Hand-over after the visit to the robot-cell builder.

They load lathes by robot and want a three-jaw centric pneumatic gripper. We would sell it from our catalogue to cell builders and machine shops, 400 a year.

**Workpiece and duty**
- Castings and flanges up to 23.1 kg, held on hubs of 45 to 55 mm. The hubs are oily: count on friction of 0.1, and hold twice the weight.
- 5,209 N grip at 6 bar, all jaws together. Each jaw travels 13 mm, in 0.4 s.
- 2,800 N pull on each jaw, away from the robot.
- The same centre every time, within 0.02 mm.

**Room on the robot**
- At most 5.5 kg complete, with one set of top jaws that take the customer's inserts.
- Nothing outside a 210 mm circle with the jaws open, and at most 140 mm from adapter to jaw tips.

**What it must fit**
- Adapter: three M10 screws on a 112 mm circle, one of them at six o'clock, and two 6 mm pins at three and nine o'clock, 112 mm apart. Screws and pins reach up to 20 mm into the gripper. Older adapters are tapped M8 on the same circle and are bolted from the jaw side.
- Air: filtered, from the customer's valve, by 6 mm hose and G1/8 threads. Some adapters feed it through two holes 53 mm below centre and 15 mm either side.
- Existing fingers: two M6 screws 24 mm apart, on 10 mm sleeves seated 3 mm deep.
- The customer's switches: M8 inductive, or 4 mm magnetic for C-slots.

**Surroundings:** 5 to 90 °C, IP40, dry chips and dust.

**Cost:** works cost under 900 euros, for a list price near 2,500.

We have the usual turning, milling, grinding and sheet-metal shop, and suppliers for castings, forgings, mouldings, rubber, heat treatment, coatings and standard parts.

The designer's answer:

**1. What the oily hub asks**

A 23.1 kg part weighs 227 N. At friction 0.1, a grip of 5,209 N holds 521 N, or 2.3 times the weight. The grip force is therefore the hard target, together with 13 mm of travel and one common centre.

**2. One wedge moves all three jaws**

A cylinder for each jaw would need a linkage to keep the jaws on one centre. I use one central wedge with three arms instead. Each arm has a T-shaped head in an oblique slot of its jaw. The head's outer face pushes the jaw open and two hook faces under it pull the jaw shut. The wedge's 24.98 mm rod runs in a 25 mm bore and sets the centre.

**3. Two pistons, because the bolt circle limits the bore**

M8 screws from the front pass through the whole body, in holes that are threaded M10 at the rear, so the bore must stay inside 112 − 10 = 102 mm. One piston of even that size gives 4,610 N at 6 bar. Through a 40° wedge with friction 0.1 that leaves 4,610 / tan 45.7° = 4,500 N at the jaws, which is too little.

Two 95 mm pistons in line give 0.6 × π/4 × (2 × 95² − 24.98² − 24.96²) = 7,920 N closing and 8,210 N opening. The second cylinder adds 35 mm of height.

**4. Forty degrees**

At 40° the pistons travel 13 / tan 40° = 15.5 mm.
- **30°** gives more force but needs 22.5 mm. Both cylinders and the jaws each grow by 7 mm, and the gripper reaches 148 mm where 140 is allowed.
- **50°** is shorter, but leaves 7,920 / tan 55.7° = 5,400 N. Guide friction takes 0.1 × 7,920 / cos 15° = 820 N of that, which is too much.
- **40°** leaves 7,730 − 820 = 6,910 N. That keeps 1,700 N in hand for the friction of the seals and of jaws that tip under load.

**5. Hooks that bear when closed**

With the jaws closed, wedge and jaw overlap by only 5 mm of height. The blunted ends leave 3.8 mm, or 5 mm along the slope. Each of a jaw's two lips carries 7,920 / 6 / (sin 40° + 0.1 cos 40°) = 1,835 N on a strip 1.8 mm wide: about 205 N/mm². Wedge and jaws are therefore 16MnCr5, case hardened to 60 HRC and ground. The roots have R1. I estimate up to 640 N/mm² at the wedge's roots, still to be tested.

**6. Jaws in toothed guides**

Each jaw has three trapezoidal ribs a side. Open, about 50 mm of rib is still in the guide, and at least 2.6 mm of each flank bears. The 2,800 N pull puts 2,800 / (6 × 50 × 2.6) = 3.6 N/mm² on the flanks on average, and up to about 9 at their outer ends, because it acts outward of the guide's middle. One such rib a side would carry three times the pressure and wear faster. Hardened steel runs greased on hard-anodised aluminium, with 0.04 mm play a flank.

A 1.5 mm stainless plate closes the middle of the front face. The jaws' noses run 0.3 mm under it.

**7. A light body on the customer's adapter**

Housings, cover and pistons are aluminium 7075-T6. The booster housing alone holds about 200 cm³. In steel it would add 1 kg, nearly a fifth of the 5.5 kg allowed.

The body is 125 mm across and widens to 150 mm only round the jaws. The M10 threads are 15 mm deep in the booster housing, under a 6 mm cover. M8 screws pass through the same holes, with their heads in 15 mm scallops.

Eight M5 screws hold the stack together. Shared evenly, each carries (3 × 2,800 + 8,210) / 8 = 2,080 N, or 146 N/mm².

**8. A piston stack with its own stops**

One M10 screw, tightened to 49 N m, clamps rear piston, spacer and front piston to the wedge. Its preload is about 49 / (0.2 × 0.010) = 24,500 N, three times the closing force.

The front piston stops on the roof boss when open and on the dividing wall when closed. The rear piston stays 0.5 mm clear at both ends. Bosses that reach into the dished pistons lengthen the rod bores without adding height. The rod bears on 6.4 mm of land. Spread evenly, one jaw's full force puts 1,736 / (25 × 6.4) = 11 N/mm² on it. The wedge's overhang raises that at the edges, so wear is to be tested, on the steel bush asked for below.

**9. Air through the walls**

Two 4.2 mm passages link the G1/8 ports to both cylinders and to plugged M5 ports in the rear face, where some adapters feed. Crescent slots open into the bores. Each bore's mouth is widened to 96.4 mm, so a piston ring passes the slot there uncut.

Opening takes 212 cm³. In 0.4 s that is on average at most 38 m/s in a passage.

Apart from two flat gaskets, the seals are catalogue O-rings in nitrile, the sliding ones squeezed about 11 %. A plugged M5 port lets the user blow dust out of the wedge room.

**10. Either kind of switch**

A steel cam under each jaw passes 0.5 mm over the end of an M8 switch, which a bracket pinches. A captive M4 spindle sets the cam and an M2.5 screw locks it, both with a 2 mm key from the jaw's outer end. For magnetic switches there are two C-slots, and three magnets in the front piston. One magnet faces the slots whichever arm takes jaw 1. Switch leads run in grooves along the body.

The front face also has three stepped pockets for an optional pressure piece, and each lobe has two M3 threads for a dust cover.

**Making 400 a year within 900 euros**
- Housings and cover: turned and milled from solid. A casting tool would have to be paid by 400 pieces a year. The guides are slotted; the bores are honed after anodising.
- Pistons: turned to one outside shape, with different centres.
- Wedge and base jaws: milled, the jaws' T-slots broached, then hardened and ground. The three jaws are alike.
- Spacer: C45, turned, induction hardened, ground.
- Top jaws: milled 16MnCr5, oiled.
- Sleeves and spindles: turned. Cams, cam holders and brackets: milled.
- Front plate: laser cut. Gaskets: cut with a steel-rule die.
- Bought: O-rings, screws, dowels, clocking pin, plugs, magnets, elbows.

**Assembly**
1. Fit the rod ring, then slide the jaws with their cams into the guides and leave them standing out.
2. Lower the wedge from the front to 9 mm short of its open place. Push each jaw in until it stops on its arm, then lower the wedge further; it hooks the jaws and draws them in.
3. From the rear, fit front piston, dowels, booster housing, spacer, rear piston and tie screw.
4. Fit the cover, then front plate, brackets and elbows. Set the cams and test for leaks.
5. Fit sleeves and top jaws.

For service, the piston rings and the rear rod ring come out from behind with the jaws in place. The front rod ring needs the wedge out.

**Check against the brief**

The check valve, the taller hooks and the bushed, closer rod fit asked for below are not yet in the model, and all three hold up its release.

| Target | Verdict |
|---|---|
| Hubs 45 to 55 mm | Met: tips close from 65 to 39 mm |
| Travel 13 mm | Met: 15.5 × tan 40° = 13.0 mm |
| Grip 5,209 N | To be tested: 6,910 N before seal and tipping friction |
| 23.1 kg, twice its weight | 2.3 times for a straight pull, once the grip is proved; parts whose weight lies ahead of the tips are to be tested |
| 0.4 s | To be tested with valve and hose |
| 2,800 N a jaw | Met by calculation for a pull midway between the finger screws: guides 3.6 on average and about 9 N/mm² at most, where 7075-T6 yields near 500; M6 screws 70 and M5 screws 146 N/mm², where even class 8.8 yields at 640, if tightened beyond their loads of 1,400 and 2,080 N. At the tips, or together with full grip, to be tested |
| Centre within 0.02 mm | Not met: the rod has 0.02 to 0.042 mm play, and at 90 °C the aluminium bore adds 25 × 70 × 0.000012 = 0.021 mm. The bore needs a steel bush, and each rod must be paired with its bush for less play; how much less, and how the bush sits when hot, is to be worked out and tested |
| 210 mm circle | Met: 183 mm now, over the top jaws; the check valve must stay within the 210 |
| 140 mm height | Met: 127 mm now; the taller hooks must stay within the 140 |
| 5.5 kg | At most 4.7 kg now; to be weighed again with the taller hooks, check valve and bush |
| Adapter, air, fingers | Met: M10 threads and 6 mm pin holes on the 112 mm circle take 20 mm of screw or pin, and 8.5 mm holes pass M8; G1/8 ports at the side, M5 ports 53 mm below centre and 15 mm either side; M6 threads 24 mm apart, with 10 mm sleeves that stand out 2.7 mm for the 3 mm seats; an adapter that feeds the air must carry its own seals |
| Switches | M8 fits; magnetic sensing to be tested |
| IP40, 5 to 90 °C, dry chips and dust | To be tested; for the guides see below |
| 900 euros | Not costed: suppliers' prices and shop times are to be added up before release; served by parts from solid, catalogue seals and like jaws, while check valve and bush add to it |

Weak spots, all still open:
- The hooks' overlap is short when closed. A stall of the full piston force on one jaw triples their load and must stay rare. At the wedge's roots that is up to 3 × 640 = 1,920 N/mm², which can break an arm and drop the part. Wedge, jaws and housing must grow taller for more overlap, within the 13 mm left; how much is to be worked out.
- Nothing holds the part if air is lost, unless the customer's valve traps the pressure. A pilot-operated check valve on the gripper must trap the closing air, fed by hose or adapter, with a bleed for service. Its room and the seals' holding time are to be worked out and tested.
- The stops are metal to metal, without buffers. The speed and finger weight they can bear are to be worked out, so that the customer can throttle the air to suit.
- The guides have no wipers against chips and dust. Wipers, or a cover on the lobes' M3 threads, must be added before release unless a wear test shows that the guides last without.
- Longer fingers tip the jaws more and cost grip force. The greatest length to allow is to be worked out and tested.

design.py (build123d, millimetres) builds the pieces and their assembly, and ends with product, the parts list, where each made piece names the folder of its shop programs. Its other words: bodies: what moves as one, the first standing still; joins: how the copies of a body hold; joints: a tree, each at 0 in the pose drawn; stops: copies that meet at the end of a range; couples: gears, screws, belts and cables; order: each copy with the way it comes from, and how far; show: about six seconds of the product at work; stands: false if it is held, hung or bolted down; mounted: what a wall, door or bench holds; part_of: the larger machine; yearly: how many are made in a year; spec: the ratings, loads, sizes and flows of such a product; aside: pushed off its place meanwhile; drives: what moves each axis; tools: tool points with their payload; tolerances: datums, sizes and fits that matter, by piece. Part 1 of 2:

FILE: design.py
"""Three-jaw centric pneumatic gripper, size 125, long stroke, with tandem piston and three top jaws.

Housings, pistons and wedge are drawn with z along the centre axis, from the mounting side to the jaws.
Jaws and what they carry are drawn with x along their travel, from the inner finger screw outward.
"""

from math import asin, cos, degrees, radians, sin, sqrt, tan

from build123d import *


# Threads and holes
PITCH = {2.5: 0.45, 3: 0.5, 4: 0.7, 5: 0.8, 6: 1.0, 10: 1.5}
TAP_DRILL = {2.5: 2.05, 3: 2.5, 4: 3.3, 5: 4.2, 6: 5.0, 10: 8.5}
DRILL_POINT = 140
RUN_OUT = 3  # pitches drilled beyond a blind thread
REAM_STOCK, REAM_RUN_OUT = 0.2, 1  # the pilot drill is so much smaller and deeper
LEAD_IN = 0.3
EDGE, SEAM_EDGE = 0.3, 0.15
SEAL_LEAD, SEAL_LEAD_ANGLE = 1.2, 20  # ramp over which a ring slides home

# Body
BODY_D = 125
COVER_H, BOOSTER_H, HOUSING_H = 6, 35, 60
JAW_ANGLES = (90, 210, 330)
SIDE_ANGLES = (30, 150, 270)
HEAD_D, HEAD_Z = 150, 21.5
FLAT_R, LEDGE_Z, CHEEK_R, LEDGE_BLEND = 63, 38, 56, 1
BEVEL_H, BEVEL_ANGLE = 12, 30
FACE_R = CHEEK_R - BEVEL_H * tan(radians(BEVEL_ANGLE))
MOUNT_R, MOUNT_THREAD, MOUNT_DEPTH, MOUNT_CLEAR_D, SCALLOP_D = 56, 10, 21, 10.5, 15
DOWEL_ANGLES, DOWEL_D, DOWEL_L, DOWEL_DEPTH = (0, 180), 6, 16, 8.5
DOWEL_SLOT_L, DOWEL_SLOT_W = 7, 6.04
LOCATE_DEPTH, LOCATE_CLEAR_D = 20, 6.5
COVER_SCREW_ANGLES = (15, 70, 110, 165, 193, 240, 300, 347)
COVER_SCREW_R, COVER_SCREW, COVER_SCREW_L, COVER_SCREW_CLEAR_D, COVER_SCREW_DEPTH = 55.5, 5, 50, 5.5, 11
COVER_SCREW_HEAD_D, COVER_SCREW_SUNK = 11.2, 0.2

# Front face
PLATE_D, PLATE_T, PLATE_SEAT_D = 53, 1.5, 54
PLATE_SCREW_R, PLATE_SCREW, PLATE_SCREW_L, PLATE_SCREW_DEPTH = 20, 3, 6, 6
PLATE_SCREW_HEAD_D, PLATE_HOLE_D = 6, 4
WELL_R, WELL_MOUTH_D, WELL_MOUTH_DEPTH, WELL_D = 36, 16, 4, 15  # seats for an optional pressure piece
WELL_DEPTH = 21
VENT_D, VENT_Z = 3, 42
LABEL_AT, LABEL_L, LABEL_W, LABEL_DEPTH = (23.5, -40.5), 24, 10, 0.3
LOBE_SCREW, LOBE_SCREW_Y, LOBE_SCREW_Z, LOBE_SCREW_DEPTH = 3, 8, 34.3, 5

# Jaws and their multi-tooth guides
JAW_STROKE, JAW_CLOSED_R = 13, 35
JAW_OPEN_R = JAW_CLOSED_R + JAW_STROKE
JAW_W, JAW_H, JAW_Z = 20.5, 23.5, 37.5
JAW_INNER, JAW_STEP, JAW_OUTER = -28, -7, 31.5
JAW_NOSE_H, JAW_NOSE_CHAMFER, JAW_NOSE_BEVEL = 20.7, 3.5, 5.5
RIB_COUNT, RIB_PITCH, RIB_Z, RIB_H, RIB_TIP, RIB_ANGLE = 3, 5.5, 2, 4, 1.6, 15
RIB_RELIEF = 2.5  # square root of each groove, where the grinding wheel runs out
FLANK_PLAY, SIDE_PLAY, FLOOR_PLAY = 0.04, 0.2, 0.1
GUIDE_Z, GUIDE_START, GUIDE_LEAD_IN = JAW_Z - FLOOR_PLAY, 4, 0.4
FINGER_PITCH, FINGER_SCREW, FINGER_SCREW_L, FINGER_THREAD_DEPTH = 24, 6, 30, 13
FINGER_HOLES = ((0, 0), (FINGER_PITCH, 0))
SLEEVE_SEAT_D, SLEEVE_SEAT_DEPTH, SLEEVE_TOP_DEPTH = 10, 4, 3
SLEEVE_D, SLEEVE_BORE, SLEEVE_L = 9.97, 6.4, 6.7

# Top jaws
TOP_TIP, TOP_L, TOP_W, TOP_H = -15.5, 57, 38, 25
TOP_TIP_W, TOP_TAPER_L, TOP_CHAMFER = 12.5, 37, 0.4
TOP_CLEAR_D, TOP_CBORE_D, TOP_CBORE_DEPTH = 6.6, 11, 6.5
TOP_OUTER_HOLES, TOP_OUTER_THREAD = ((35, 12.7), (35, -12.7)), 6
TOP_PIN_HOLES, TOP_PIN_D = ((12.8, 11.1), (12.8, -11.1)), 6
TOP_TIP_HOLE, TOP_TIP_THREAD = (-9.5, 0), 5
TOP_HOLE_DEPTH = 12

# Tandem cylinder
BORE_D, BORE_DEPTH, ROD_BORE_D, ROD_MOUTH = 95, 28, 25, 0.6
ROD_D, SPACER_D = 24.98, 24.96  # the rod centres the jaws; the spacer's wider play takes up the offset between the two housings
MOUTH_D, MOUTH_L = 96.4, 3.5  # wider than the free piston seal, which so passes the air slot uncut
MOUTH_RAMP_L = round((MOUTH_D - BORE_D) / 2 / tan(radians(SEAL_LEAD_ANGLE)), 1)
WEDGE_ANGLE = 40
PISTON_STROKE = round(JAW_STROKE / tan(radians(WEDGE_ANGLE)), 1)
PISTON_D, PISTON_T, PISTON_CHAMFER = 94.8, 10.5, 0.8
END_GAP = (BORE_DEPTH - PISTON_STROKE - PISTON_T) / 2
PISTON_DISH_D, PISTON_PILOT_DEPTH = 44, 2
FRONT_DISH_DEPTH, REAR_DISH_DEPTH = 6, 4  # the front one takes the longer boss, in which the rod bears the wedge's side load
PISTON_HUB_D, PISTON_HUB_H, PISTON_HOLE_D = 56, 3, 10.5
FRONT_SEAT_Z, REAR_SEAT_Z = (PISTON_T - dish - PISTON_PILOT_DEPTH for dish in (FRONT_DISH_DEPTH, REAR_DISH_DEPTH))
BOSS_D, BOSS_H = 42, FRONT_DISH_DEPTH + END_GAP  # the front piston's stop when open
HUB_RECESS_D, HUB_RECESS_DEPTH = 58, PISTON_HUB_H - END_GAP  # its stop when closed
REAR_PISTON_CLEAR = 0.5
BOOSTER_BOSS_H = REAR_DISH_DEPTH + END_GAP - REAR_PISTON_CLEAR
SPACER_L = BOOSTER_H - REAR_SEAT_Z - PISTON_HUB_H
NOSE_SEAT_D, NOSE_SEAT_DEPTH, NOSE_D, NOSE_L, NOSE_CONE = 15, 1.7, 14.96, 1.5, 1.5
TIE_SCREW, TIE_SCREW_L, TIE_HEAD_D, TIE_THREAD_DEPTH = 10, 60, 22.4, 22

# A pin clocks the front piston to the wedge; whichever arm takes jaw 1, one of three magnets then faces the C-slots
MAGNET_D, MAGNET_H, MAGNET_R, MAGNET_SEAT_D, MAGNET_SEAT_DEPTH = 8, 4, 39, 8.1, 4.2
CLOCK_PIN_D, CLOCK_PIN_L, CLOCK_PIN_R, CLOCK_PIN_DEPTH = 2.5, 6, 10, 2.5
CLOCK_HOLE_D, CLOCK_HOLE_DEPTH = 2.7, 4

# Seals as (bore, cord), and their grooves; the sliding rings are squeezed 11 %
PISTON_RING, PISTON_GROOVE_D, PISTON_GROOVE_W, PISTON_GROOVE_Z = (88.49, 3.53), 88.7, 4.4, 6.5  # AS568-238
ROD_RING, ROD_GROOVE_D, ROD_GROOVE_W = (24.5, 2.5), 29.4, 3.2
ROD_GROOVE_IN = 3.4  # from the face of the boss, which leaves the long land in front, where the side load bears
CENTRE_RING, CENTRE_SEAT_D, CENTRE_SEAT_DEPTH = (10, 2), 15, 1.6
TRANSFER_RING = (5, 1)
GASKET_T, GASKET_BORE, GASKET_D, GASKET_EYE_D, GASKET_HOLE_D, GASKET_FILLET = 1, 95, 100, 11, 7, 2
GASKET_SEAT_DEPTH, GASKET_SEAT_BORE, GASKET_SEAT_D, GASKET_SEAT_EYE_D = 0.75, 92, 100.3, 13

# Wedge hook and the oblique T-slots of the jaws
ARM_W, ARM_NECK_W, ARM_HEAD_T, ARM_FILLET = 14, 6.5, 4.5, 4
LIP_T, LIP_CLEAR, HOOK_PLAY, ARM_SIDE_PLAY = 5, 1, 0.03, 0.15
HOOK_FILLET, HOOK_CHAMFER = 1, 0.9  # every root of head and lips is round, and the edge that runs in it is chamfered
HOOK_LEAD, HOOK_LEAD_ANGLE = 2, 20  # ramp at the lower end of each hook face, which catches the lip
HOOK_LAND, LIP_LAND_L, LIP_LAND_FILLET = 0.6, 4, 1.25  # blunts the acute ends of hook faces and lips, so that they bear nothing
ARM_GROOVE_W, HEAD_ROOM = HOOK_PLAY + LIP_T + LIP_CLEAR, ARM_HEAD_T + 2 * HOOK_PLAY
SLOT_W, SLOT_NECK_W = ARM_W + 2 * ARM_SIDE_PLAY, ARM_NECK_W + 2 * ARM_SIDE_PLAY
SLOT_FOOT = -5.5  # where the slot's floor leaves the underside of the jaw
WEDGE_D, WEDGE_H, ROD_L = 66, 10.5, 28.5
ROD_FILLET, ROD_SHOULDER_DROP, NOTCH_FILLET = 1, 1.1, 0.5
WEDGE_ROOM_D, WEDGE_ROOM_Z = 34, 31.5
ARM_ROOM_L, ARM_ROOM_W, ARM_ROOM_FILLET = 36, 15.4, 4.2
FRONT_PISTON_Z = BORE_DEPTH - END_GAP - PISTON_T  # in its own cylinder, jaws open
WEDGE_Z = FRONT_PISTON_Z + FRONT_SEAT_Z

# Air: A opens, B closes. Side ports G1/8 to ISO 228
PORT_ANGLES, PORT_Z, PORT_FACE_R, PORT_FACE_D = (255, 285), 10, 62, 15
PORT_THREAD_D, PORT_PITCH, PORT_THREAD_DEPTH, PORT_DRILL, PORT_DEPTH = 9.728, 0.907, 6.5, 8.8, 10
PASSAGES, PASSAGE_D, DIRECT_PORT = ((-15, -53), (15, -53)), 4.2, 5
PASSAGE_DEPTHS = (PORT_Z, BORE_DEPTH + 0.5)
FEED_D, FEED_R, FEED_W = 20, 44.7, 2  # crescent slots from the passages into the bores
FEED_Z = (MOUTH_L - FEED_W, BORE_DEPTH - FEED_W)
PURGE_ANGLE, PURGE_OFFSET, PURGE_Z, PURGE_THREAD, PURGE_THREAD_DEPTH = 150, -12, 34, 5, 6.6
PURGE_DEPTH = 49.5
PLUG_L, PLUG_SUNK = 5, 0.3
ELBOW_THREAD_L, ELBOW_HEX, ELBOW_HEX_H, ELBOW_BORE, HOSE_D = 5, 13, 4.5, 4.6, 6
ELBOW_D, ELBOW_BEND_D, ELBOW_RISE, ELBOW_REACH, ELBOW_BEND_L = 12.5, 10.5, 22, 22, 7
ELBOW_COLLAR_L, ELBOW_EYE_D, ELBOW_EYE_HOLE, ELBOW_EYE_W, ELBOW_EYE_OFFSET = 2, 6.5, 3.2, 8, 8.5

# Grooves and brackets for position switches
LEAD_GROOVE_D = 13
SWITCH_ANGLE, SWITCH_GROOVE_W, SWITCH_GROOVE_R, SWITCH_GROOVE_FILLET = 48, 12.5, 51.2, 3
C_SLOT_FACE_R, C_SLOT_R, C_SLOT_Y, C_SLOT_D, C_SLOT_MOUTH, C_SLOT_L, C_SLOT_FILLET = 55.6, 53.3, 3.2, 4.2, 3, 47, 2.5
C_SLOT_MOUTH_L = 46.5
BRACKET_W, BRACKET_L, BRACKET_H, BRACKET_R, BRACKET_Z = 20, 16.5, 12.5, 57, 10.75
BRACKET_SEAT_W, BRACKET_SEAT_L, BRACKET_SEAT_FILLET = 24, 18, 3
BRACKET_SCREWS = ((-6.3, 0), (6.3, 3.6), (6.3, -3.6))
BRACKET_SCREW, BRACKET_SCREW_L, BRACKET_SCREW_DEPTH = 3, 14, 5.5
BRACKET_CLEAR_D, BRACKET_CBORE_D, BRACKET_CBORE_DEPTH = 3.2, 5.8, 3
# An M8 x 1 switch (7.79 to 7.97 across) lies in the end of its hole's wall, and the saddle pinches it by 0.24 or more
SENSOR_D, SENSOR_HOLE_D, SENSOR_H, BRACKET_SLIT = 8, 8.5, 3.3, 6
SENSOR_R = BRACKET_R + SENSOR_D / 2

# One switch cam under each jaw. A captive spindle runs it from 11.5 to 29, past both ends of the stroke;
# the lock screw draws its slit shut, and so pinches the spindle's thread
CHANNEL_W, CHANNEL_H, CHANNEL_START, CHANNEL_FILLET = 13, 6, -3.5, 3
FLAG_GROOVE_W, FLAG_GROOVE_DEPTH, FLAG_GROOVE_START = 7, 2, 40
HOLDER_START, HOLDER_L, HOLDER_W, HOLDER_H, PEG_D, PEG_H = -3.3, 9.5, 12.8, 5.8, 4.9, 3.5
HOLDER_END = HOLDER_START + HOLDER_L
FORK_T, FORK_GAP, NOTCH_D, NOTCH_W = 1.5, 3.2, 7, 2  # the holder's T-slot for the spindle's head
SPINDLE_THREAD, SPINDLE_L, SPINDLE_Y, SPINDLE_KEY, SPINDLE_KEY_DEPTH = 4, 28, -3.3, 2, 2.5
SPINDLE_HEAD_D, SPINDLE_HEAD_L, SPINDLE_NECK_D, SPINDLE_NECK_L, SPINDLE_CENTRE_D = 5, 1.9, 3, 2, 2.6
SPINDLE_X = HOLDER_END - FORK_T - (NOTCH_W + SPINDLE_HEAD_L) / 2
CAM_SCREW, CAM_SCREW_Y, CAM_SCREW_Z, CAM_CLEAR_D, LOCK_SCREW_L = 2.5, 2.4, 3, 2.7, 6
CAM_LEAF, CAM_SLIT, CAM_WEB, CAM_W, CAM_H, FLAG_W, FLAG_H = 2.6, 0.8, 1.2, 12.85, 5.6, 6, 1.5
CAM_L = 2 * CAM_LEAF + CAM_SLIT
CAM_X = (27, 12, 22)  # the flags as set: jaw 1 reports closed, jaw 2 open, jaw 3 a workpiece held 4 mm short of closed
SENSOR_GAP = 0.5  # the switch's hole ends so far under the flag, and stops the switch on both sides of the flag's groove
SENSOR_STOP_Z = JAW_Z + CAM_SCREW_Z - CAM_H / 2 - FLAG_H - SENSOR_GAP

# Bought screws as (head diameter, head height, key)
CAP_HEAD = {2.5: (4.5, 2.5, 2), 3: (5.5, 3, 2.5), 6: (10, 6, 5)}
SUNK_KEY = {3: 2, 5: 3, 10: 6}
PLUG_KEY = 2.5

AXIS_HEIGHT = 87.5
HOUSING_Z = COVER_H + BOOSTER_H

UP = (Align.CENTER, Align.CENTER, Align.MIN)
DOWN = (Align.CENTER, Align.CENTER, Align.MAX)
OUTWARD = (Align.MIN, Align.CENTER)
SEAL_RAMP = SEAL_LEAD * tan(radians(SEAL_LEAD_ANGLE))


def polar(radius, angle):
    return radius * cos(radians(angle)), radius * sin(radians(angle))


def side(angle, radius, z=0, offset=0):
    """A place on the outside: its z points away from the centre axis and its y toward the jaws."""
    return Rot(0, 0, angle) * Plane((radius, offset, z), x_dir=(0, 1, 0), z_dir=(1, 0, 0)).location


def behind(points, z=0):
    """Places on a rear face, for holes that run forward."""
    return [Location((x, y, z), (180, 0, 0)) for x, y in points]


def ahead(points, z):
    return [Location((x, y, z)) for x, y in points]


def slope(x, z, angle=WEDGE_ANGLE):
    """A section across the wedge's slope through a point: its y is the outward normal, and its z runs down the slope."""
    return Plane((x, 0, z), x_dir=(0, 1, 0), z_dir=(sin(radians(angle)), 0, -cos(radians(angle))))


def slope_x(foot, z, depth=0):
    """Where, at height z, lies the face that is so deep behind the slope through foot."""
    return foot[0] - (z - foot[1]) * tan(radians(WEDGE_ANGLE)) - depth / cos(radians(WEDGE_ANGLE))


MOUNT_HOLES = [polar(MOUNT_R, a) for a in SIDE_ANGLES]
DOWEL_HOLES = [polar(MOUNT_R, a) for a in DOWEL_ANGLES]
COVER_SCREW_HOLES = [polar(COVER_SCREW_R, a) for a in COVER_SCREW_ANGLES]
PLATE_HOLES = [polar(PLATE_SCREW_R, a) for a in SIDE_ANGLES]
WELLS = [polar(WELL_R, a) for a in SIDE_ANGLES]
FEEDS = [tuple(v * FEED_R / sqrt(x * x + y * y) for v in (x, y)) for x, y in PASSAGES]
C_SLOTS = [tuple(side(SWITCH_ANGLE, C_SLOT_R, 0, y).position)[:2] for y in (-C_SLOT_Y, C_SLOT_Y)]
RIB_LEVELS = [RIB_Z + k * RIB_PITCH for k in range(RIB_COUNT)]
SENSOR_HOLES = [polar(SENSOR_R, a) for a in JAW_ANGLES]
MAGNETS = [polar(MAGNET_R, SWITCH_ANGLE + a - JAW_ANGLES[0]) for a in JAW_ANGLES]
CLOCK_PIN = polar(CLOCK_PIN_R, JAW_ANGLES[0])
ARM_ANGLES = (0, 120, 240)
ARM_FOOT = (JAW_OPEN_R + SLOT_FOOT, JAW_Z - WEDGE_Z)
HOOK_LEAD_Z = ROD_L + HOOK_LEAD * cos(radians(WEDGE_ANGLE + HOOK_LEAD_ANGLE))
HOOK_LEAD_AT = (slope_x(ARM_FOOT, HOOK_LEAD_Z, HOOK_PLAY + ARM_HEAD_T), HOOK_LEAD_Z)
HOOK_LAND_Z = ROD_L + WEDGE_H - HOOK_LAND
HOOK_LAND_AT = (slope_x(ARM_FOOT, HOOK_LAND_Z, HOOK_PLAY + ARM_HEAD_T), HOOK_LAND_Z)
LIP_LAND_X = slope_x((SLOT_FOOT, 0), HOOK_LAND, HEAD_ROOM)


def pocket(d, depth):
    Cylinder(d / 2, depth, align=DOWN, mode=Mode.SUBTRACT)


def countersink(outer_d, inner_d):
    Cone(inner_d / 2, outer_d / 2, (outer_d - inner_d) / 2, align=DOWN, mode=Mode.SUBTRACT)


def seat(d, depth):
    pocket(d, depth)
    countersink(d + 2 * LEAD_IN, d)


def drilled(d, depth):
    pocket(d, depth)
    with Locations((0, 0, -depth)):
        Cone(0, d / 2, d / 2 / tan(radians(DRILL_POINT / 2)), align=DOWN, mode=Mode.SUBTRACT)


def tapped(size, depth):
    seat(size, depth)
    drilled(TAP_DRILL[size], depth + RUN_OUT * PITCH[size])


def reamed(d, depth):
    seat(d, depth)
    drilled(d - REAM_STOCK, depth + REAM_RUN_OUT)


def hex_socket(key, depth):
    with BuildSketch(Plane.XY, mode=Mode.PRIVATE) as hexagon:
        RegularPolygon(key / 2, 6, major_radius=False)
    return Solid.extrude(hexagon.face(), (0, 0, -depth))


def half_section(points):
    """A turned outline, as (radius, z)."""
    with BuildSketch(Plane.XZ, mode=Mode.PRIVATE) as outline:
        Polygon(*points, align=None)
    return outline.sketch


def rib_half(y, play=0):
    """Half the thickness of a rib at y from the jaw's middle."""
    return RIB_TIP / 2 + (JAW_W / 2 + RIB_H - y) * tan(radians(RIB_ANGLE)) + play / cos(radians(RIB_ANGLE))


def guide_outline(side_play, flank_play, bottom, top):
    """The section of a base jaw or of its guide, as (y, z)."""
    root, tip = JAW_W / 2 + side_play, JAW_W / 2 + RIB_H + side_play
    half = [(root, bottom)]
    for z in RIB_LEVELS:
        half += [(y, z + way * rib_half(y, flank_play)) for y, way in ((root, -1), (tip, -1), (tip, 1), (root, 1))]
    half.append((root, top))
    return half + [(-y, z) for y, z in reversed(half)]


def cylinder_outline(boss_h, floor_z):
    """Bore, roof boss and rod bore with its ring groove, as (radius, z), from the mouth to floor_z."""
    bore, rod, boss_z = BORE_D / 2, ROD_BORE_D / 2, BORE_DEPTH - boss_h
    low, high = (boss_z + ROD_GROOVE_IN + way * ROD_GROOVE_W / 2 for way in (-1, 1))
    return [(MOUTH_D / 2 + SEAM_EDGE, 0), (MOUTH_D / 2, SEAM_EDGE), (MOUTH_D / 2, MOUTH_L), (bore, MOUTH_L + MOUTH_RAMP_L),
            (bore, BORE_DEPTH), (BOSS_D / 2, BORE_DEPTH), (BOSS_D / 2, boss_z),
            (rod + LEAD_IN, boss_z), (rod, boss_z + LEAD_IN), (rod, low), (ROD_GROOVE_D / 2, low), (ROD_GROOVE_D / 2, high),
            (rod, high), (rod, floor_z - ROD_MOUTH), (rod + ROD_MOUTH, floor_z)]


def gasket_outline(bore, d, eye_d):
    """A ring with an eye round each air passage."""
    with BuildSketch(mode=Mode.PRIVATE) as outline:
        Circle(d / 2)
        with Locations(*PASSAGES):
            Circle(eye_d / 2)
        fillet([v for v in outline.vertices() if v.Y < -1 and abs(Vector(v).length - d / 2) < 0.01], GASKET_FILLET)
        Circle(bore / 2, mode=Mode.SUBTRACT)
    return outline.sketch


def gasket_seat(z):
    """The outer wall backs the gasket against the air; the squeezed rubber spreads inward."""
    outline = gasket_outline(GASKET_SEAT_BORE, GASKET_SEAT_D, GASKET_SEAT_EYE_D)
    extrude(Pos(0, 0, z) * outline, amount=GASKET_SEAT_DEPTH, dir=(0, 0, -1), mode=Mode.SUBTRACT)


def lead_grooves():
    with BuildSketch(mode=Mode.PRIVATE) as grooves:
        with Locations(*[polar(BODY_D / 2, a) for a in JAW_ANGLES]):
            Circle(LEAD_GROOVE_D / 2)
    return grooves.sketch


def switch_groove():
    with BuildSketch(mode=Mode.PRIVATE) as groove:
        with Locations(Rot(0, 0, SWITCH_ANGLE) * Pos(SWITCH_GROOVE_R, 0)):
            RectangleRounded(BODY_D / 4, SWITCH_GROOVE_W, SWITCH_GROOVE_FILLET, align=OUTWARD)
    return groove.sketch


def feed_slots():
    for (x, y), z in zip(FEEDS, FEED_Z):
        with Locations((x, y, z)):
            Cylinder(FEED_D / 2, FEED_W, align=UP, mode=Mode.SUBTRACT)


def guide_mouths():
    """Lead-ins where the grooves of the guides leave the head; each starts inside its groove and flares at 45 degrees."""
    inset, middle = GUIDE_LEAD_IN / 2, (JAW_W + RIB_H) / 2 + SIDE_PLAY
    half = [(x, rib_half(middle + x, FLANK_PLAY - inset)) for x in (inset - RIB_H / 2, RIB_H / 2 - inset)]
    for way in (-1, 1):
        turn = way * degrees(asin(2 * middle / HEAD_D))
        with BuildSketch(mode=Mode.PRIVATE) as groove:
            Polygon(*[(way * x, y) for x, y in half + [(x, -y) for x, y in reversed(half)]][::-way], align=None)
        with BuildPart(mode=Mode.PRIVATE) as flare:
            extrude(groove.sketch, amount=2 * GUIDE_LEAD_IN, taper=-45)
        with Locations(*[side(a + turn, HEAD_D / 2 - GUIDE_LEAD_IN - inset, JAW_Z + z) for a in JAW_ANGLES for z in RIB_LEVELS]):
            add(flare.part, mode=Mode.SUBTRACT)


def make_housing():
    body, head = BODY_D / 2, HEAD_D / 2
    with BuildPart() as housing:
        # Turned blank with the front cylinder, the wedge's room and the seat of the front plate
        revolve(half_section([
            *cylinder_outline(BOSS_H, WEDGE_ROOM_Z), (WEDGE_ROOM_D / 2, WEDGE_ROOM_Z), (WEDGE_ROOM_D / 2, HOUSING_H - PLATE_T),
            (PLATE_SEAT_D / 2, HOUSING_H - PLATE_T), (PLATE_SEAT_D / 2, HOUSING_H), (head - EDGE, HOUSING_H), (head, HOUSING_H - EDGE),
            (head, HEAD_Z + EDGE), (head - EDGE, HEAD_Z), (body, HEAD_Z), (body, SEAM_EDGE), (body - SEAM_EDGE, 0)]), Axis.Z)

        # Flat, ledge, cheek and bevel between the lobes
        with BuildSketch(*[Plane.XZ.rotated((0, 0, a)) for a in SIDE_ANGLES]) as section:
            Polygon((FLAT_R, HEAD_Z), (head, HEAD_Z), (head, HOUSING_H), (FACE_R, HOUSING_H), (CHEEK_R, HOUSING_H - BEVEL_H),
                    (CHEEK_R, LEDGE_Z), (FLAT_R, LEDGE_Z), align=None)
            fillet(section.vertices().sort_by_distance((CHEEK_R, LEDGE_Z))[0], LEDGE_BLEND)
            chamfer(section.vertices().sort_by_distance((FLAT_R, LEDGE_Z))[0], EDGE)
        extrude(amount=head, both=True, mode=Mode.SUBTRACT)

        # Scallops for the heads of the mounting screws, with broken rims
        with Locations(*ahead(MOUNT_HOLES, HOUSING_H)):
            pocket(SCALLOP_D, HOUSING_H - LEDGE_Z)
        rims = housing.edges(Select.LAST).filter_by_position(Axis.Z, LEDGE_Z + 2 * LEDGE_BLEND, HOUSING_H)
        chamfer([e for e in rims if e.length < SCALLOP_D + 1], EDGE)

        # Multi-tooth guides, with room below them for the wedge's arms and the cams' flags
        with BuildSketch(*[Plane(side(a, GUIDE_START, JAW_Z)) for a in JAW_ANGLES]):
            Polygon(*guide_outline(SIDE_PLAY, FLANK_PLAY, -FLOOR_PLAY, JAW_H), align=None)
        extrude(amount=head, mode=Mode.SUBTRACT)
        guide_mouths()
        with BuildSketch(Plane.XY.offset(WEDGE_ROOM_Z)):
            with PolarLocations(0, 3, JAW_ANGLES[0]):
                RectangleRounded(ARM_ROOM_L, ARM_ROOM_W, ARM_ROOM_FILLET, align=OUTWARD)
        extrude(amount=JAW_Z - WEDGE_ROOM_Z, mode=Mode.SUBTRACT)
        with BuildSketch(Plane.XY.offset(GUIDE_Z)):
            with PolarLocations(FLAG_GROOVE_START, 3, JAW_ANGLES[0]):
                SlotOverall(head, FLAG_GROOVE_W, align=OUTWARD)
        extrude(amount=-FLAG_GROOVE_DEPTH, mode=Mode.SUBTRACT)

        # Front face
        with Locations(*ahead(MOUNT_HOLES, LEDGE_Z)):
            seat(TAP_DRILL[MOUNT_THREAD], LEDGE_Z)
        with Locations(*ahead(WELLS, HOUSING_H)):
            seat(WELL_MOUTH_D, WELL_MOUTH_DEPTH)
            pocket(WELL_D, WELL_DEPTH)
        with Locations(*[side(a, MOUNT_R, VENT_Z) for a in SIDE_ANGLES]):
            pocket(VENT_D, MOUNT_R - WELL_R)
        with Locations(*ahead(PLATE_HOLES, HOUSING_H - PLATE_T)):
            tapped(PLATE_SCREW, PLATE_SCREW_DEPTH)
        with BuildSketch(Plane.XY.offset(HOUSING_H)):
            with Locations(LABEL_AT):
                SlotOverall(LABEL_L, LABEL_W)
        extrude(amount=-LABEL_DEPTH, mode=Mode.SUBTRACT)

        # Rear face
        with Locations(*behind(COVER_SCREW_HOLES)):
            tapped(COVER_SCREW, COVER_SCREW_DEPTH)
        with Locations(*behind(DOWEL_HOLES)):
            reamed(DOWEL_D, DOWEL_DEPTH)

        # Air ports, passages and purge hole
        with Locations(*[side(a, PORT_FACE_R, PORT_Z) for a in PORT_ANGLES]):
            Cylinder(PORT_FACE_D / 2, 1, align=UP, mode=Mode.SUBTRACT)
            seat(PORT_THREAD_D, PORT_THREAD_DEPTH)
            pocket(PORT_DRILL, PORT_DEPTH)
        for place, depth in zip(behind(PASSAGES), PASSAGE_DEPTHS):
            with Locations(place):
                drilled(PASSAGE_D, depth)
        feed_slots()
        with Locations(side(PURGE_ANGLE, FLAT_R, PURGE_Z, PURGE_OFFSET)):
            seat(PURGE_THREAD, PURGE_THREAD_DEPTH)
            drilled(TAP_DRILL[PURGE_THREAD], PURGE_DEPTH)

        # Behind each jaw: seat of the bracket, sensor hole, start of the lead's groove, threads for a dust cover
        seats = [side(a, BRACKET_R, BRACKET_Z) for a in JAW_ANGLES]
        with BuildSketch(*[Plane(place) for place in seats]):
            RectangleRounded(BRACKET_SEAT_W, BRACKET_SEAT_L, BRACKET_SEAT_FILLET)
        extrude(amount=BRACKET_H, mode=Mode.SUBTRACT)
        with Locations(*seats), Locations(*BRACKET_SCREWS):
            tapped(BRACKET_SCREW, BRACKET_SCREW_DEPTH)
        with Locations(*behind(SENSOR_HOLES)):
            pocket(SENSOR_HOLE_D, SENSOR_STOP_Z)
        extrude(lead_grooves(), amount=BRACKET_Z - BRACKET_L / 2, dir=(0, 0, 1), mode=Mode.SUBTRACT)
        with Locations(*[side(a, head, LOBE_SCREW_Z, y) for a in JAW_ANGLES for y in (-LOBE_SCREW_Y, LOBE_SCREW_Y)]):
            pocket(LOBE_SCREW, LOBE_SCREW_DEPTH)
            drilled(TAP_DRILL[LOBE_SCREW], LOBE_SCREW_DEPTH + RUN_OUT * PITCH[LOBE_SCREW])

        # Groove with two C-slots for magnetic switches
        with BuildSketch(Plane(side(SWITCH_ANGLE, C_SLOT_FACE_R))):
            RectangleRounded(SWITCH_GROOVE_W, 2 * C_SLOT_L, C_SLOT_FILLET)
        extrude(amount=head, mode=Mode.SUBTRACT)
        with BuildSketch(Plane(side(SWITCH_ANGLE, C_SLOT_R))):
            with Locations((-C_SLOT_Y, 0), (C_SLOT_Y, 0)):
                SlotOverall(2 * C_SLOT_MOUTH_L, C_SLOT_MOUTH, rotation=90)
        extrude(amount=C_SLOT_FACE_R - C_SLOT_R, mode=Mode.SUBTRACT)
        with Locations(*behind(C_SLOTS)):
            drilled(C_SLOT_D, C_SLOT_L)
    return housing.part


def make_booster_housing():
    body, floor = BODY_D / 2, BOOSTER_H - HUB_RECESS_DEPTH
    with BuildPart() as booster:
        revolve(half_section([
            *cylinder_outline(BOOSTER_BOSS_H, floor), (HUB_RECESS_D / 2, floor), (HUB_RECESS_D / 2, BOOSTER_H),
            (body - SEAM_EDGE, BOOSTER_H), (body, BOOSTER_H - SEAM_EDGE), (body, SEAM_EDGE), (body - SEAM_EDGE, 0)]), Axis.Z)
        extrude(lead_grooves() + switch_groove(), amount=BOOSTER_H, dir=(0, 0, 1), mode=Mode.SUBTRACT)
        gasket_seat(BOOSTER_H)

        # Mounting face: three M10 threads and two locating holes on the 112 mm circle
        with Locations(*behind(MOUNT_HOLES)):
            seat(MOUNT_THREAD, MOUNT_DEPTH - COVER_H)
            pocket(TAP_DRILL[MOUNT_THREAD], BOOSTER_H)
        with Locations(*behind(DOWEL_HOLES)):
            reamed(DOWEL_D, LOCATE_DEPTH - COVER_H)

        # Joint face: one dowel locates in a hole, the other clocks in a slot
        with Locations(*ahead(DOWEL_HOLES[:1], BOOSTER_H)):
            reamed(DOWEL_D, DOWEL_DEPTH)
        with BuildSketch(Plane.XY.offset(BOOSTER_H)):
            with Locations(DOWEL_HOLES[1]):
                SlotOverall(DOWEL_SLOT_L, DOWEL_SLOT_W)
        extrude(amount=-DOWEL_DEPTH, mode=Mode.SUBTRACT)
        with Locations(*behind(COVER_SCREW_HOLES)):
            seat(COVER_SCREW_CLEAR_D, BOOSTER_H)
        with Locations(*behind(PASSAGES)):
            pocket(PASSAGE_D, BOOSTER_H)
        feed_slots()
    return booster.part


def make_rear_cover():
    with BuildPart() as cover:
        Cylinder(BODY_D / 2, COVER_H, align=UP)
        chamfer(cover.edges().filter_by(GeomType.CIRCLE).sort_by(Axis.Z)[0], EDGE)
        chamfer(cover.edges().filter_by(GeomType.CIRCLE).sort_by(Axis.Z)[-1], SEAM_EDGE)
        with Locations((0, 0, COVER_H)):
            pocket(HUB_RECESS_D, HUB_RECESS_DEPTH + REAR_PISTON_CLEAR)
        extrude(lead_grooves() + switch_groove(), amount=COVER_H, dir=(0, 0, 1), mode=Mode.SUBTRACT)
        gasket_seat(COVER_H)
        with Locations(*behind(MOUNT_HOLES)):
            seat(MOUNT_CLEAR_D, COVER_H)
        with Locations(*behind(DOWEL_HOLES)):
            seat(LOCATE_CLEAR_D, COVER_H)
        with Locations(*behind(PASSAGES)):
            seat(DIRECT_PORT, COVER_H)
        with Locations(*behind(COVER_SCREW_HOLES)):
            pocket(COVER_SCREW_CLEAR_D, COVER_H)
            countersink(COVER_SCREW_HEAD_D + 2 * COVER_SCREW_SUNK, COVER_SCREW_CLEAR_D)
    return cover.part


def piston_outline():
    rim, hub, root = PISTON_D / 2, PISTON_HUB_D / 2, PISTON_GROOVE_D / 2
    low, high = PISTON_GROOVE_Z - PISTON_GROOVE_W / 2, PISTON_GROOVE_Z + PISTON_GROOVE_W / 2
    return [(0, -PISTON_HUB_H), (hub - EDGE, -PISTON_HUB_H), (hub, EDGE - PISTON_HUB_H), (hub, 0), (rim - PISTON_CHAMFER, 0),
            (rim, PISTON_CHAMFER), (rim, low), (root, low), (root, high), (rim, high), (rim, PISTON_T - PISTON_CHAMFER),
            (rim - PISTON_CHAMFER, PISTON_T), (0, PISTON_T)]


def piston_bores(dish):
    with Locations((0, 0, PISTON_T)):
        seat(PISTON_DISH_D, dish)
        pocket(PISTON_HOLE_D, PISTON_T + PISTON_HUB_H)
    with Locations((0, 0, PISTON_T - dish)):
        seat(ROD_BORE_D, PISTON_PILOT_DEPTH)


def make_front_piston():
    with BuildPart() as piston:
        revolve(half_section(piston_outline()), Axis.Z)
        piston_bores(FRONT_DISH_DEPTH)
        with Locations(*behind([(0, 0)], -PISTON_HUB_H)):
            seat(NOSE_SEAT_D, NOSE_SEAT_DEPTH)
            with Locations((0, 0, -NOSE_SEAT_DEPTH)):
                countersink(NOSE_SEAT_D, PISTON_HOLE_D)
        with Locations(*ahead(MAGNETS, PISTON_T)):
            seat(MAGNET_SEAT_D, MAGNET_SEAT_DEPTH)
        with Locations(*ahead([CLOCK_PIN], FRONT_SEAT_Z)):
            seat(CLOCK_PIN_D, CLOCK_PIN_DEPTH)
            pocket(CLOCK_PIN_D - REAM_STOCK, CLOCK_PIN_DEPTH + REAM_RUN_OUT / 2)
    return piston.part


def make_rear_piston():
    with BuildPart() as piston:
        revolve(half_section(piston_outline()), Axis.Z)
        piston_bores(REAR_DISH_DEPTH)
        with Locations(*behind([(0, 0)], -PISTON_HUB_H)):
            countersink(TIE_HEAD_D, PISTON_HOLE_D)
    return piston.part


def make_spacer():
    rod, nose = SPACER_D / 2, NOSE_D / 2
    with BuildPart() as spacer:
        revolve(half_section([
            (0, 0), (rod - SEAL_RAMP, 0), (rod, SEAL_LEAD), (rod, SPACER_L - SEAL_LEAD), (rod - SEAL_RAMP, SPACER_L), (nose, SPACER_L),
            (nose, SPACER_L + NOSE_L), (nose - NOSE_CONE, SPACER_L + NOSE_L + NOSE_CONE), (0, SPACER_L + NOSE_L + NOSE_CONE)]), Axis.Z)
        with Locations(*behind([(0, 0)])):
            pocket(CENTRE_SEAT_D, CENTRE_SEAT_DEPTH)
            pocket(PISTON_HOLE_D, SPACER_L + NOSE_L + NOSE_CONE)
    return spacer.part


def arm_grooves(neck, width):
    """The two grooves under an arm's head, across the slope, with the hook faces at y = 0."""
    with BuildSketch(mode=Mode.PRIVATE) as grooves:
        with Locations((neck / 2, 0)):
            RectangleRounded(ARM_W / 2, width, HOOK_FILLET, align=(Align.MIN, Align.MAX))
        mirror(about=Plane.YZ)
    return grooves.sketch


def beyond_head():
    """What is cut away round an arm's head, with its hook faces at y = 0: all over its face, and its four edges."""
    with BuildSketch(mode=Mode.PRIVATE) as beyond:
        with Locations((0, ARM_HEAD_T)):
            Rectangle(ARM_W + 2 * HOOK_CHAMFER, WEDGE_H, align=(Align.CENTER, Align.MIN))
        with Locations(*[(way * ARM_W / 2, y) for way in (-1, 1) for y in (0, ARM_HEAD_T)]):
            RegularPolygon(HOOK_CHAMFER, 4)
    return beyond.sketch


def make_wedge_hook():
    rod, rim = ROD_D / 2, WEDGE_D / 2
    with BuildPart() as wedge:
        revolve(half_section([(0, 0), (rod - SEAL_RAMP, 0), (rod, SEAL_LEAD), (rod, ROD_L), (rim, ROD_L), (rim, ROD_L + WEDGE_H),
                              (0, ROD_L + WEDGE_H)]), Axis.Z)
        fillet(wedge.edges().filter_by(GeomType.CIRCLE).filter_by_position(Axis.Z, ROD_L - 1, ROD_L + 1).sort_by(SortBy.RADIUS)[0], ROD_FILLET)

        # Three arms, cut from the turned disc
        with BuildSketch(mode=Mode.PRIVATE) as arms:
            with PolarLocations(0, 3):
                Rectangle(WEDGE_D, ARM_W, align=OUTWARD)
            fillet([v for v in arms.vertices() if Vector(v).length < ARM_W], ARM_FILLET)
        with BuildPart(mode=Mode.PRIVATE) as notches:
            with BuildSketch(Plane.XY.offset(ROD_L - ROD_SHOULDER_DROP)):
                Circle(rim + 1)
                add(arms.sketch, mode=Mode.SUBTRACT)
            extrude(amount=WEDGE_H + ROD_SHOULDER_DROP)
            fillet([e for e in notches.edges().group_by(Axis.Z)[0] if Vector((e @ 0.5).X, (e @ 0.5).Y).length < rim], NOTCH_FILLET)
        add(notches.part, mode=Mode.SUBTRACT)

        # Each arm's face pushes its jaw open; the grooves under the head hook it shut, and flare at both ends
        for angle in ARM_ANGLES:
            sections = slope(*HOOK_LEAD_AT), slope(*HOOK_LEAD_AT, WEDGE_ANGLE + HOOK_LEAD_ANGLE), slope(*HOOK_LAND_AT, 0)
            hook, lead, land = (Plane(Rot(0, 0, angle) * section.location) for section in sections)
            for outline in (beyond_head(), arm_grooves(ARM_NECK_W, ARM_GROOVE_W)):
                extrude(hook * outline, amount=2 * WEDGE_H, dir=hook.z_dir, both=True, mode=Mode.SUBTRACT)
            for flare, way in ((lead, 1), (land, -1)):
                outline = flare.offset(-way * HOOK_FILLET) * arm_grooves(SLOT_NECK_W, LIP_T)
                extrude(outline, amount=WEDGE_H, dir=way * flare.z_dir, mode=Mode.SUBTRACT)

        with Locations(*behind([(0, 0)])):
            pocket(CENTRE_SEAT_D, CENTRE_SEAT_DEPTH)
            pocket(TIE_SCREW, TIE_THREAD_DEPTH)
            drilled(TAP_DRILL[TIE_SCREW], TIE_THREAD_DEPTH + RUN_OUT * PITCH[TIE_SCREW])
        with Locations(*behind([(CLOCK_PIN_R, 0)])):
            drilled(CLOCK_HOLE_D, CLOCK_HOLE_DEPTH)
    return wedge.part


def t_slot():
    """Across the slope, with the floor at y = 0: room for the arm's head, neck between the two lips, relief behind them."""
    wall, lip, back = SLOT_W / 2, SLOT_NECK_W / 2, -HEAD_ROOM - LIP_T
    half = [(wall, 0), (wall, -HEAD_ROOM), (lip + HOOK_CHAMFER, -HEAD_ROOM), (lip, -HEAD_ROOM - HOOK_CHAMFER), (lip, back), (wall, back), (wall, -JAW_NOSE_H)]
    with BuildSketch(mode=Mode.PRIVATE) as slot:
        Polygon(*half, *[(-x, y) for x, y in reversed(half)], align=None)
        fillet([v for v in slot.vertices() if abs(v.X) > wall - 0.01 and v.Y > back - 0.01], HOOK_FILLET)
    return slot.sketch


def make_base_jaw():
    """The roots of the ribs are drawn sharp where cutters and wheels leave about R0.2"""
    length, across = JAW_OUTER - JAW_INNER, slope(SLOT_FOOT, 0)
    with BuildPart() as jaw:
        with BuildSketch(Plane.YZ.offset(JAW_INNER)):
            Polygon(*guide_outline(0, 0, 0, JAW_H), align=None)
        extrude(amount=length)
        with BuildSketch(Plane.YZ.offset(JAW_INNER)):
            with Locations(*[(way * (JAW_W + RIB_H) / 2, z + RIB_PITCH / 2) for way in (-1, 1) for z in RIB_LEVELS[:-1]]):
                Rectangle(RIB_H, RIB_RELIEF)
        extrude(amount=length, mode=Mode.SUBTRACT)

        # The nose runs under the front plate. Its ribs are mitred to enter the guide and to clear the next jaw's
        with Locations((JAW_STEP, 0, JAW_NOSE_H)):
            Box(length, 2 * JAW_W, JAW_H, align=(Align.MAX, Align.CENTER, Align.MIN), mode=Mode.SUBTRACT)
        with BuildSketch():
            with Locations(*[(JAW_INNER, way * (JAW_W / 2 + RIB_H)) for way in (-1, 1)]):
                RegularPolygon(JAW_NOSE_CHAMFER, 4)
        extrude(amount=JAW_H, mode=Mode.SUBTRACT)

        # Oblique T-slot. The nose's bevel ends the lips square, 3 mm under the top of the slot's floor
        extrude(across * t_slot(), amount=length, dir=across.z_dir, both=True, mode=Mode.SUBTRACT)
        with Locations(slope(JAW_INNER + JAW_NOSE_BEVEL, JAW_NOSE_H).location):
            Box(2 * JAW_W, JAW_H, JAW_H, align=DOWN, mode=Mode.SUBTRACT)
        with BuildSketch():
            with Locations((LIP_LAND_X, 0)):
                RectangleRounded(LIP_LAND_L, ARM_W, LIP_LAND_FILLET, align=OUTWARD)
        extrude(amount=HOOK_LAND + EDGE, mode=Mode.SUBTRACT)

        # Channel for the switch cam
        with BuildSketch():
            with Locations((CHANNEL_START, 0)):
                RectangleRounded(length, CHANNEL_W, CHANNEL_FILLET, align=OUTWARD)
        extrude(amount=CHANNEL_H, mode=Mode.SUBTRACT)

        # Finger face: two M6 threads with seats for centring sleeves
        with Locations(*ahead(FINGER_HOLES, JAW_H)):
            seat(SLEEVE_SEAT_D, SLEEVE_SEAT_DEPTH)
            pocket(FINGER_SCREW, FINGER_THREAD_DEPTH)
            pocket(TAP_DRILL[FINGER_SCREW], JAW_H)
    return jaw.part


def top_jaw_outline():
    half = [(TOP_TIP, -TOP_TIP_W / 2), (TOP_TIP + TOP_TAPER_L, -TOP_W / 2), (TOP_TIP + TOP_L, -TOP_W / 2)]
    return half + [(x, -y) for x, y in reversed(half)]


def make_top_jaw():
    with BuildPart() as jaw:
        with BuildSketch() as plan:
            Polygon(*top_jaw_outline(), align=None)
            corners = plan.vertices().group_by(Axis.X)
            chamfer(corners[0] + corners[-1], TOP_CHAMFER)
        extrude(amount=TOP_H)
        levels = jaw.edges().group_by(Axis.Z)
        chamfer(levels[0] + levels[-1], EDGE)
        with Locations(*ahead(FINGER_HOLES, TOP_H)):
            seat(TOP_CBORE_D, TOP_CBORE_DEPTH)
            pocket(TOP_CLEAR_D, TOP_H)
        with Locations(*behind(FINGER_HOLES)):
            seat(SLEEVE_SEAT_D, SLEEVE_TOP_DEPTH)

        # Threads and dowel holes for the inserts that suit a workpiece
        with Locations(*ahead(TOP_OUTER_HOLES, TOP_H)):
            tapped(TOP_OUTER_THREAD, TOP_HOLE_DEPTH)
        with Locations(*ahead([TOP_TIP_HOLE], TOP_H)):
            tapped(TOP_TIP_THREAD, TOP_HOLE_DEPTH)
        with Locations(*ahead(TOP_PIN_HOLES, TOP_H)):
            reamed(TOP_PIN_D, TOP_HOLE_DEPTH)
    return jaw.part


def make_centring_sleeve():
    with BuildPart() as sleeve:
        Cylinder(SLEEVE_D / 2, SLEEVE_L, align=UP)
        chamfer(sleeve.edges().filter_by(GeomType.CIRCLE), 2 * LEAD_IN)
        Hole(SLEEVE_BORE / 2)
    return sleeve.part


def make_cam_holder():
    """Its peg stands in the lower end of the inner finger screw's hole."""
    with BuildPart() as holder:
        with BuildSketch(Plane.XY.offset(CHANNEL_H)) as plan:
            with Locations((HOLDER_START, 0)):
                Rectangle(HOLDER_L, HOLDER_W, align=OUTWARD)
            fillet(plan.vertices().group_by(Axis.X)[0], CHANNEL_FILLET)
        extrude(amount=-HOLDER_H)
        with Locations((0, 0, CHANNEL_H)):
            Cylinder(PEG_D / 2, PEG_H, align=UP)
        chamfer(holder.edges().group_by(Axis.Z)[-1], LEAD_IN)

        # T-slot, open to one side, for the spindle's neck and head
        for gap, start, width in ((FORK_GAP, HOLDER_END, FORK_T), (NOTCH_D, HOLDER_END - FORK_T, NOTCH_W)):
            with BuildSketch(Plane(side(0, start, CAM_SCREW_Z, SPINDLE_Y - HOLDER_W / 2))):
                SlotCenterToCenter(HOLDER_W, gap)
            extrude(amount=-width, mode=Mode.SUBTRACT)
    return holder.part


def make_setting_spindle():
    head, neck, thread, start = SPINDLE_HEAD_D / 2, SPINDLE_NECK_D / 2, SPINDLE_THREAD / 2, SPINDLE_HEAD_L + SPINDLE_NECK_L
    with BuildPart() as spindle:
        revolve(half_section([(0, 0), (head, 0), (head, SPINDLE_HEAD_L), (neck, SPINDLE_HEAD_L), (neck, start), (thread, start),
                              (thread, SPINDLE_L - thread + neck), (neck, SPINDLE_L), (0, SPINDLE_L)]), Axis.Z)
        with Locations((0, 0, SPINDLE_L)):
            drilled(SPINDLE_KEY, SPINDLE_KEY_DEPTH + REAM_RUN_OUT)
            countersink(SPINDLE_CENTRE_D, SPINDLE_KEY)
            add(hex_socket(SPINDLE_KEY, SPINDLE_KEY_DEPTH), mode=Mode.SUBTRACT)
    return spindle.part


def make_switch_cam():
    """Drawn about the middle of its outer leaf; the flag under that leaf is what the switch sees."""
    with BuildPart() as cam:
        with Locations((CAM_LEAF / 2, 0, 0)):
            Box(CAM_L, CAM_W, CAM_H, align=(Align.MAX, Align.CENTER, Align.CENTER))
        with Locations((0, 0, -CAM_H / 2)):
            Box(CAM_LEAF, FLAG_W, FLAG_H, align=DOWN)
        with Locations(side(0, CAM_LEAF / 2, 0, SPINDLE_Y)):
            seat(SPINDLE_THREAD, CAM_L)
        with Locations(side(0, CAM_LEAF / 2, 0, CAM_SCREW_Y)):
            pocket(CAM_CLEAR_D, CAM_LEAF)
            pocket(CAM_SCREW, CAM_L)
        with Locations((-CAM_LEAF / 2, -CAM_WEB, 0)):
            Box(CAM_SLIT, CAM_W, CAM_H, align=(Align.MAX, Align.CENTER, Align.CENTER), mode=Mode.SUBTRACT)
    return cam.part


def make_front_plate():
    with BuildPart() as plate:
        Cylinder(PLATE_D / 2, PLATE_T, align=UP)
        with Locations(*ahead(PLATE_HOLES, PLATE_T)):
            CounterSinkHole(PLATE_HOLE_D / 2, PLATE_SCREW_HEAD_D / 2, counter_sink_angle=90)
    return plate.part


def make_sensor_bracket():
    with BuildPart() as bracket:
        Box(BRACKET_W, BRACKET_L, BRACKET_H, align=UP)
        chamfer(bracket.edges().filter_by(Axis.Z), EDGE)
        chamfer(bracket.edges().group_by(Axis.Z)[-1], EDGE)
        with BuildSketch(Plane.XZ):
            with Locations((0, SENSOR_H)):
                Circle(SENSOR_D / 2)
            Rectangle(BRACKET_SLIT, SENSOR_H)
        extrude(amount=BRACKET_L, both=True, mode=Mode.SUBTRACT)
        with Locations(*ahead(BRACKET_SCREWS, BRACKET_H)):
            CounterBoreHole(BRACKET_CLEAR_D / 2, BRACKET_CBORE_D / 2, BRACKET_CBORE_DEPTH)
    return bracket.part


def make_gasket():
    with BuildPart() as gasket:
        extrude(gasket_outline(GASKET_BORE, GASKET_D, GASKET_EYE_D), amount=GASKET_T, dir=(0, 0, 1))
        with Locations(*PASSAGES):
            Hole(GASKET_HOLE_D / 2)
    return gasket.part


def make_cap_screw(size, length):
    head_d, head_h, key = CAP_HEAD[size]
    with BuildPart() as screw:
        Cylinder(head_d / 2, head_h, align=UP)
        Cylinder(size / 2, length, align=DOWN)
        ends = screw.edges().filter_by(GeomType.CIRCLE).group_by(Axis.Z)
        chamfer(ends[0] + ends[-1], size / 10)
        with Locations((0, 0, head_h)):
            add(hex_socket(key, 0.55 * head_h), mode=Mode.SUBTRACT)
    return screw.part


def make_sunk_screw(size, length, head_d):
    with BuildPart() as screw:
        Cylinder(size / 2, length, align=DOWN)
        chamfer(screw.edges().filter_by(GeomType.CIRCLE).sort_by(Axis.Z)[0], size / 10)
        Cone(size / 2, head_d / 2, (head_d - size) / 2, align=DOWN)
        add(hex_socket(SUNK_KEY[size], 0.4 * size), mode=Mode.SUBTRACT)
    return screw.part

def make_plug():
    with BuildPart() as plug:
        Cylinder(DIRECT_PORT / 2, PLUG_L, align=DOWN)
        chamfer(plug.edges().filter_by(GeomType.CIRCLE).sort_by(Axis.Z)[0], 2 * LEAD_IN)
        add(hex_socket(PLUG_KEY, PLUG_L / 2), mode=Mode.SUBTRACT)
    return plug.part


def make_dowel(d, length):
    with BuildPart() as dowel:
        Cylinder(d / 2, length, align=UP)
        chamfer(dowel.edges().filter_by(GeomType.CIRCLE), d / 10)
    return dowel.part


def make_o_ring(bore, cord):
    with BuildPart() as ring:
        Torus((bore + cord) / 2, cord / 2)
    return ring.part


def make_magnet():
    with BuildPart() as magnet:
        Cylinder(MAGNET_D / 2, MAGNET_H, align=UP)
        chamfer(magnet.edges().filter_by(GeomType.CIRCLE), 0.15)
    return magnet.part


def make_elbow_stud():
    with BuildPart() as stud:
        with BuildSketch():
            RegularPolygon(ELBOW_HEX / 2, 6, major_radius=False)
        extrude(amount=ELBOW_HEX_H)
        Cylinder(PORT_THREAD_D / 2, ELBOW_THREAD_L, align=DOWN)
        chamfer(stud.edges().filter_by(GeomType.CIRCLE).sort_by(Axis.Z)[0], 2 * LEAD_IN)
        Hole(ELBOW_BORE / 2)
    return stud.part


def make_elbow_body():
    """Stands on its stud along z, on which it swivels; the hose enters from -y."""
    hose_leg = Plane((0, 0, ELBOW_RISE), x_dir=(1, 0, 0), z_dir=(0, -1, 0))
    socket_l = ELBOW_REACH - ELBOW_COLLAR_L - ELBOW_BEND_L
    with BuildPart() as elbow:
        with Locations((0, 0, ELBOW_HEX_H)):
            Cylinder(ELBOW_D / 2, ELBOW_RISE - ELBOW_BEND_L - ELBOW_HEX_H - 1, align=UP)
        with Locations(hose_leg.offset(ELBOW_BEND_L).location):
            Cylinder(ELBOW_D / 2, socket_l, align=UP)
        with Locations(hose_leg.offset(ELBOW_REACH).location):
            Cylinder(ELBOW_D / 2 - 0.3, ELBOW_COLLAR_L - 0.6, align=DOWN)
        fillet(elbow.edges().filter_by(GeomType.CIRCLE), 0.5)
        with Locations((0, 0, ELBOW_RISE)):
            Cylinder(ELBOW_BEND_D / 2, ELBOW_RISE - ELBOW_HEX_H - 1, align=DOWN)
            Sphere(ELBOW_BEND_D / 2 + 0.05, rotation=(45, 0, 0))
        with Locations(hose_leg.location):
            Cylinder(ELBOW_BEND_D / 2 - 0.05, ELBOW_REACH - 1, align=UP)

        # Web with an eye for a tie, in the crook
        with BuildSketch(Plane.YZ):
            with Locations((-ELBOW_EYE_OFFSET, ELBOW_RISE - ELBOW_EYE_OFFSET)):
                Circle(ELBOW_EYE_D / 2)
                Circle(ELBOW_EYE_HOLE / 2, mode=Mode.SUBTRACT)
        extrude(amount=ELBOW_EYE_W / 2, both=True)
        with Locations((0, 0, ELBOW_RISE)):
            Box(2, ELBOW_BEND_L, ELBOW_BEND_L, align=(Align.CENTER, Align.MAX, Align.MAX))

        with Locations((0, 0, ELBOW_RISE + HOSE_D / 2 + 0.5)):
            pocket(ELBOW_BORE, ELBOW_RISE)
        with Locations(hose_leg.offset(ELBOW_REACH).location):
            pocket(HOSE_D, ELBOW_REACH)
    return elbow.part


# Places. The centre axis lies level, jaws toward -y, jaw 1 on top, jaws open.
COVER_AT = Location((0, 0, AXIS_HEIGHT), (90, 0, 0))
BOOSTER_AT = COVER_AT * Pos(0, 0, COVER_H)
HOUSING_AT = COVER_AT * Pos(0, 0, HOUSING_Z)
FRONT_PISTON_AT = HOUSING_AT * Pos(0, 0, FRONT_PISTON_Z)
REAR_PISTON_AT = BOOSTER_AT * Pos(0, 0, FRONT_PISTON_Z)
JAWS_AT = [HOUSING_AT * Rot(0, 0, a) * Pos(JAW_OPEN_R, 0, JAW_Z) for a in JAW_ANGLES]
BRACKETS_AT = [HOUSING_AT * side(a, BRACKET_R, BRACKET_Z) for a in JAW_ANGLES]
PORTS_AT = [HOUSING_AT * side(a, PORT_FACE_R, PORT_Z) for a in PORT_ANGLES]
JOINTS_AT = [at * Pos(0, 0, -GASKET_SEAT_DEPTH / 2) for at in (HOUSING_AT, BOOSTER_AT)]
CAMS_AT = [at * Pos(x, 0, CAM_SCREW_Z) for at, x in zip(JAWS_AT, CAM_X)]
SPINDLES_AT = [at * side(0, SPINDLE_X, CAM_SCREW_Z, SPINDLE_Y) for at in JAWS_AT]
LOCK_SCREWS_AT = [at * side(0, CAM_LEAF / 2, 0, CAM_SCREW_Y) for at in CAMS_AT]
ROD_SEALS_AT = [at * Pos(0, 0, BORE_DEPTH - boss + ROD_GROOVE_IN) for at, boss in ((HOUSING_AT, BOSS_H), (BOOSTER_AT, BOOSTER_BOSS_H))]
PISTON_SEATS_AT = [FRONT_PISTON_AT * Pos(0, 0, FRONT_SEAT_Z), REAR_PISTON_AT * Pos(0, 0, REAR_SEAT_Z)]

if __name__ == "__main__":
    base_jaw, top_jaw, sleeve = make_base_jaw(), make_top_jaw(), make_centring_sleeve()
    holder, cam, bracket, gasket = make_cam_holder(), make_switch_cam(), make_sensor_bracket(), make_gasket()
    piston_ring, rod_ring, centre_ring, transfer_ring = (make_o_ring(*r) for r in (PISTON_RING, ROD_RING, CENTRE_RING, TRANSFER_RING))
    finger_screw, bracket_screw = make_cap_screw(FINGER_SCREW, FINGER_SCREW_L), make_cap_screw(BRACKET_SCREW, BRACKET_SCREW_L)
    spindle, lock_screw, magnet = make_setting_spindle(), make_cap_screw(CAM_SCREW, LOCK_SCREW_L), make_magnet()
    cover_screw = make_sunk_screw(COVER_SCREW, COVER_SCREW_L, COVER_SCREW_HEAD_D)
    plate_screw = make_sunk_screw(PLATE_SCREW, PLATE_SCREW_L, PLATE_SCREW_HEAD_D)
    plug, dowel, stud, elbow = make_plug(), make_dowel(DOWEL_D, DOWEL_L), make_elbow_stud(), make_elbow_body()
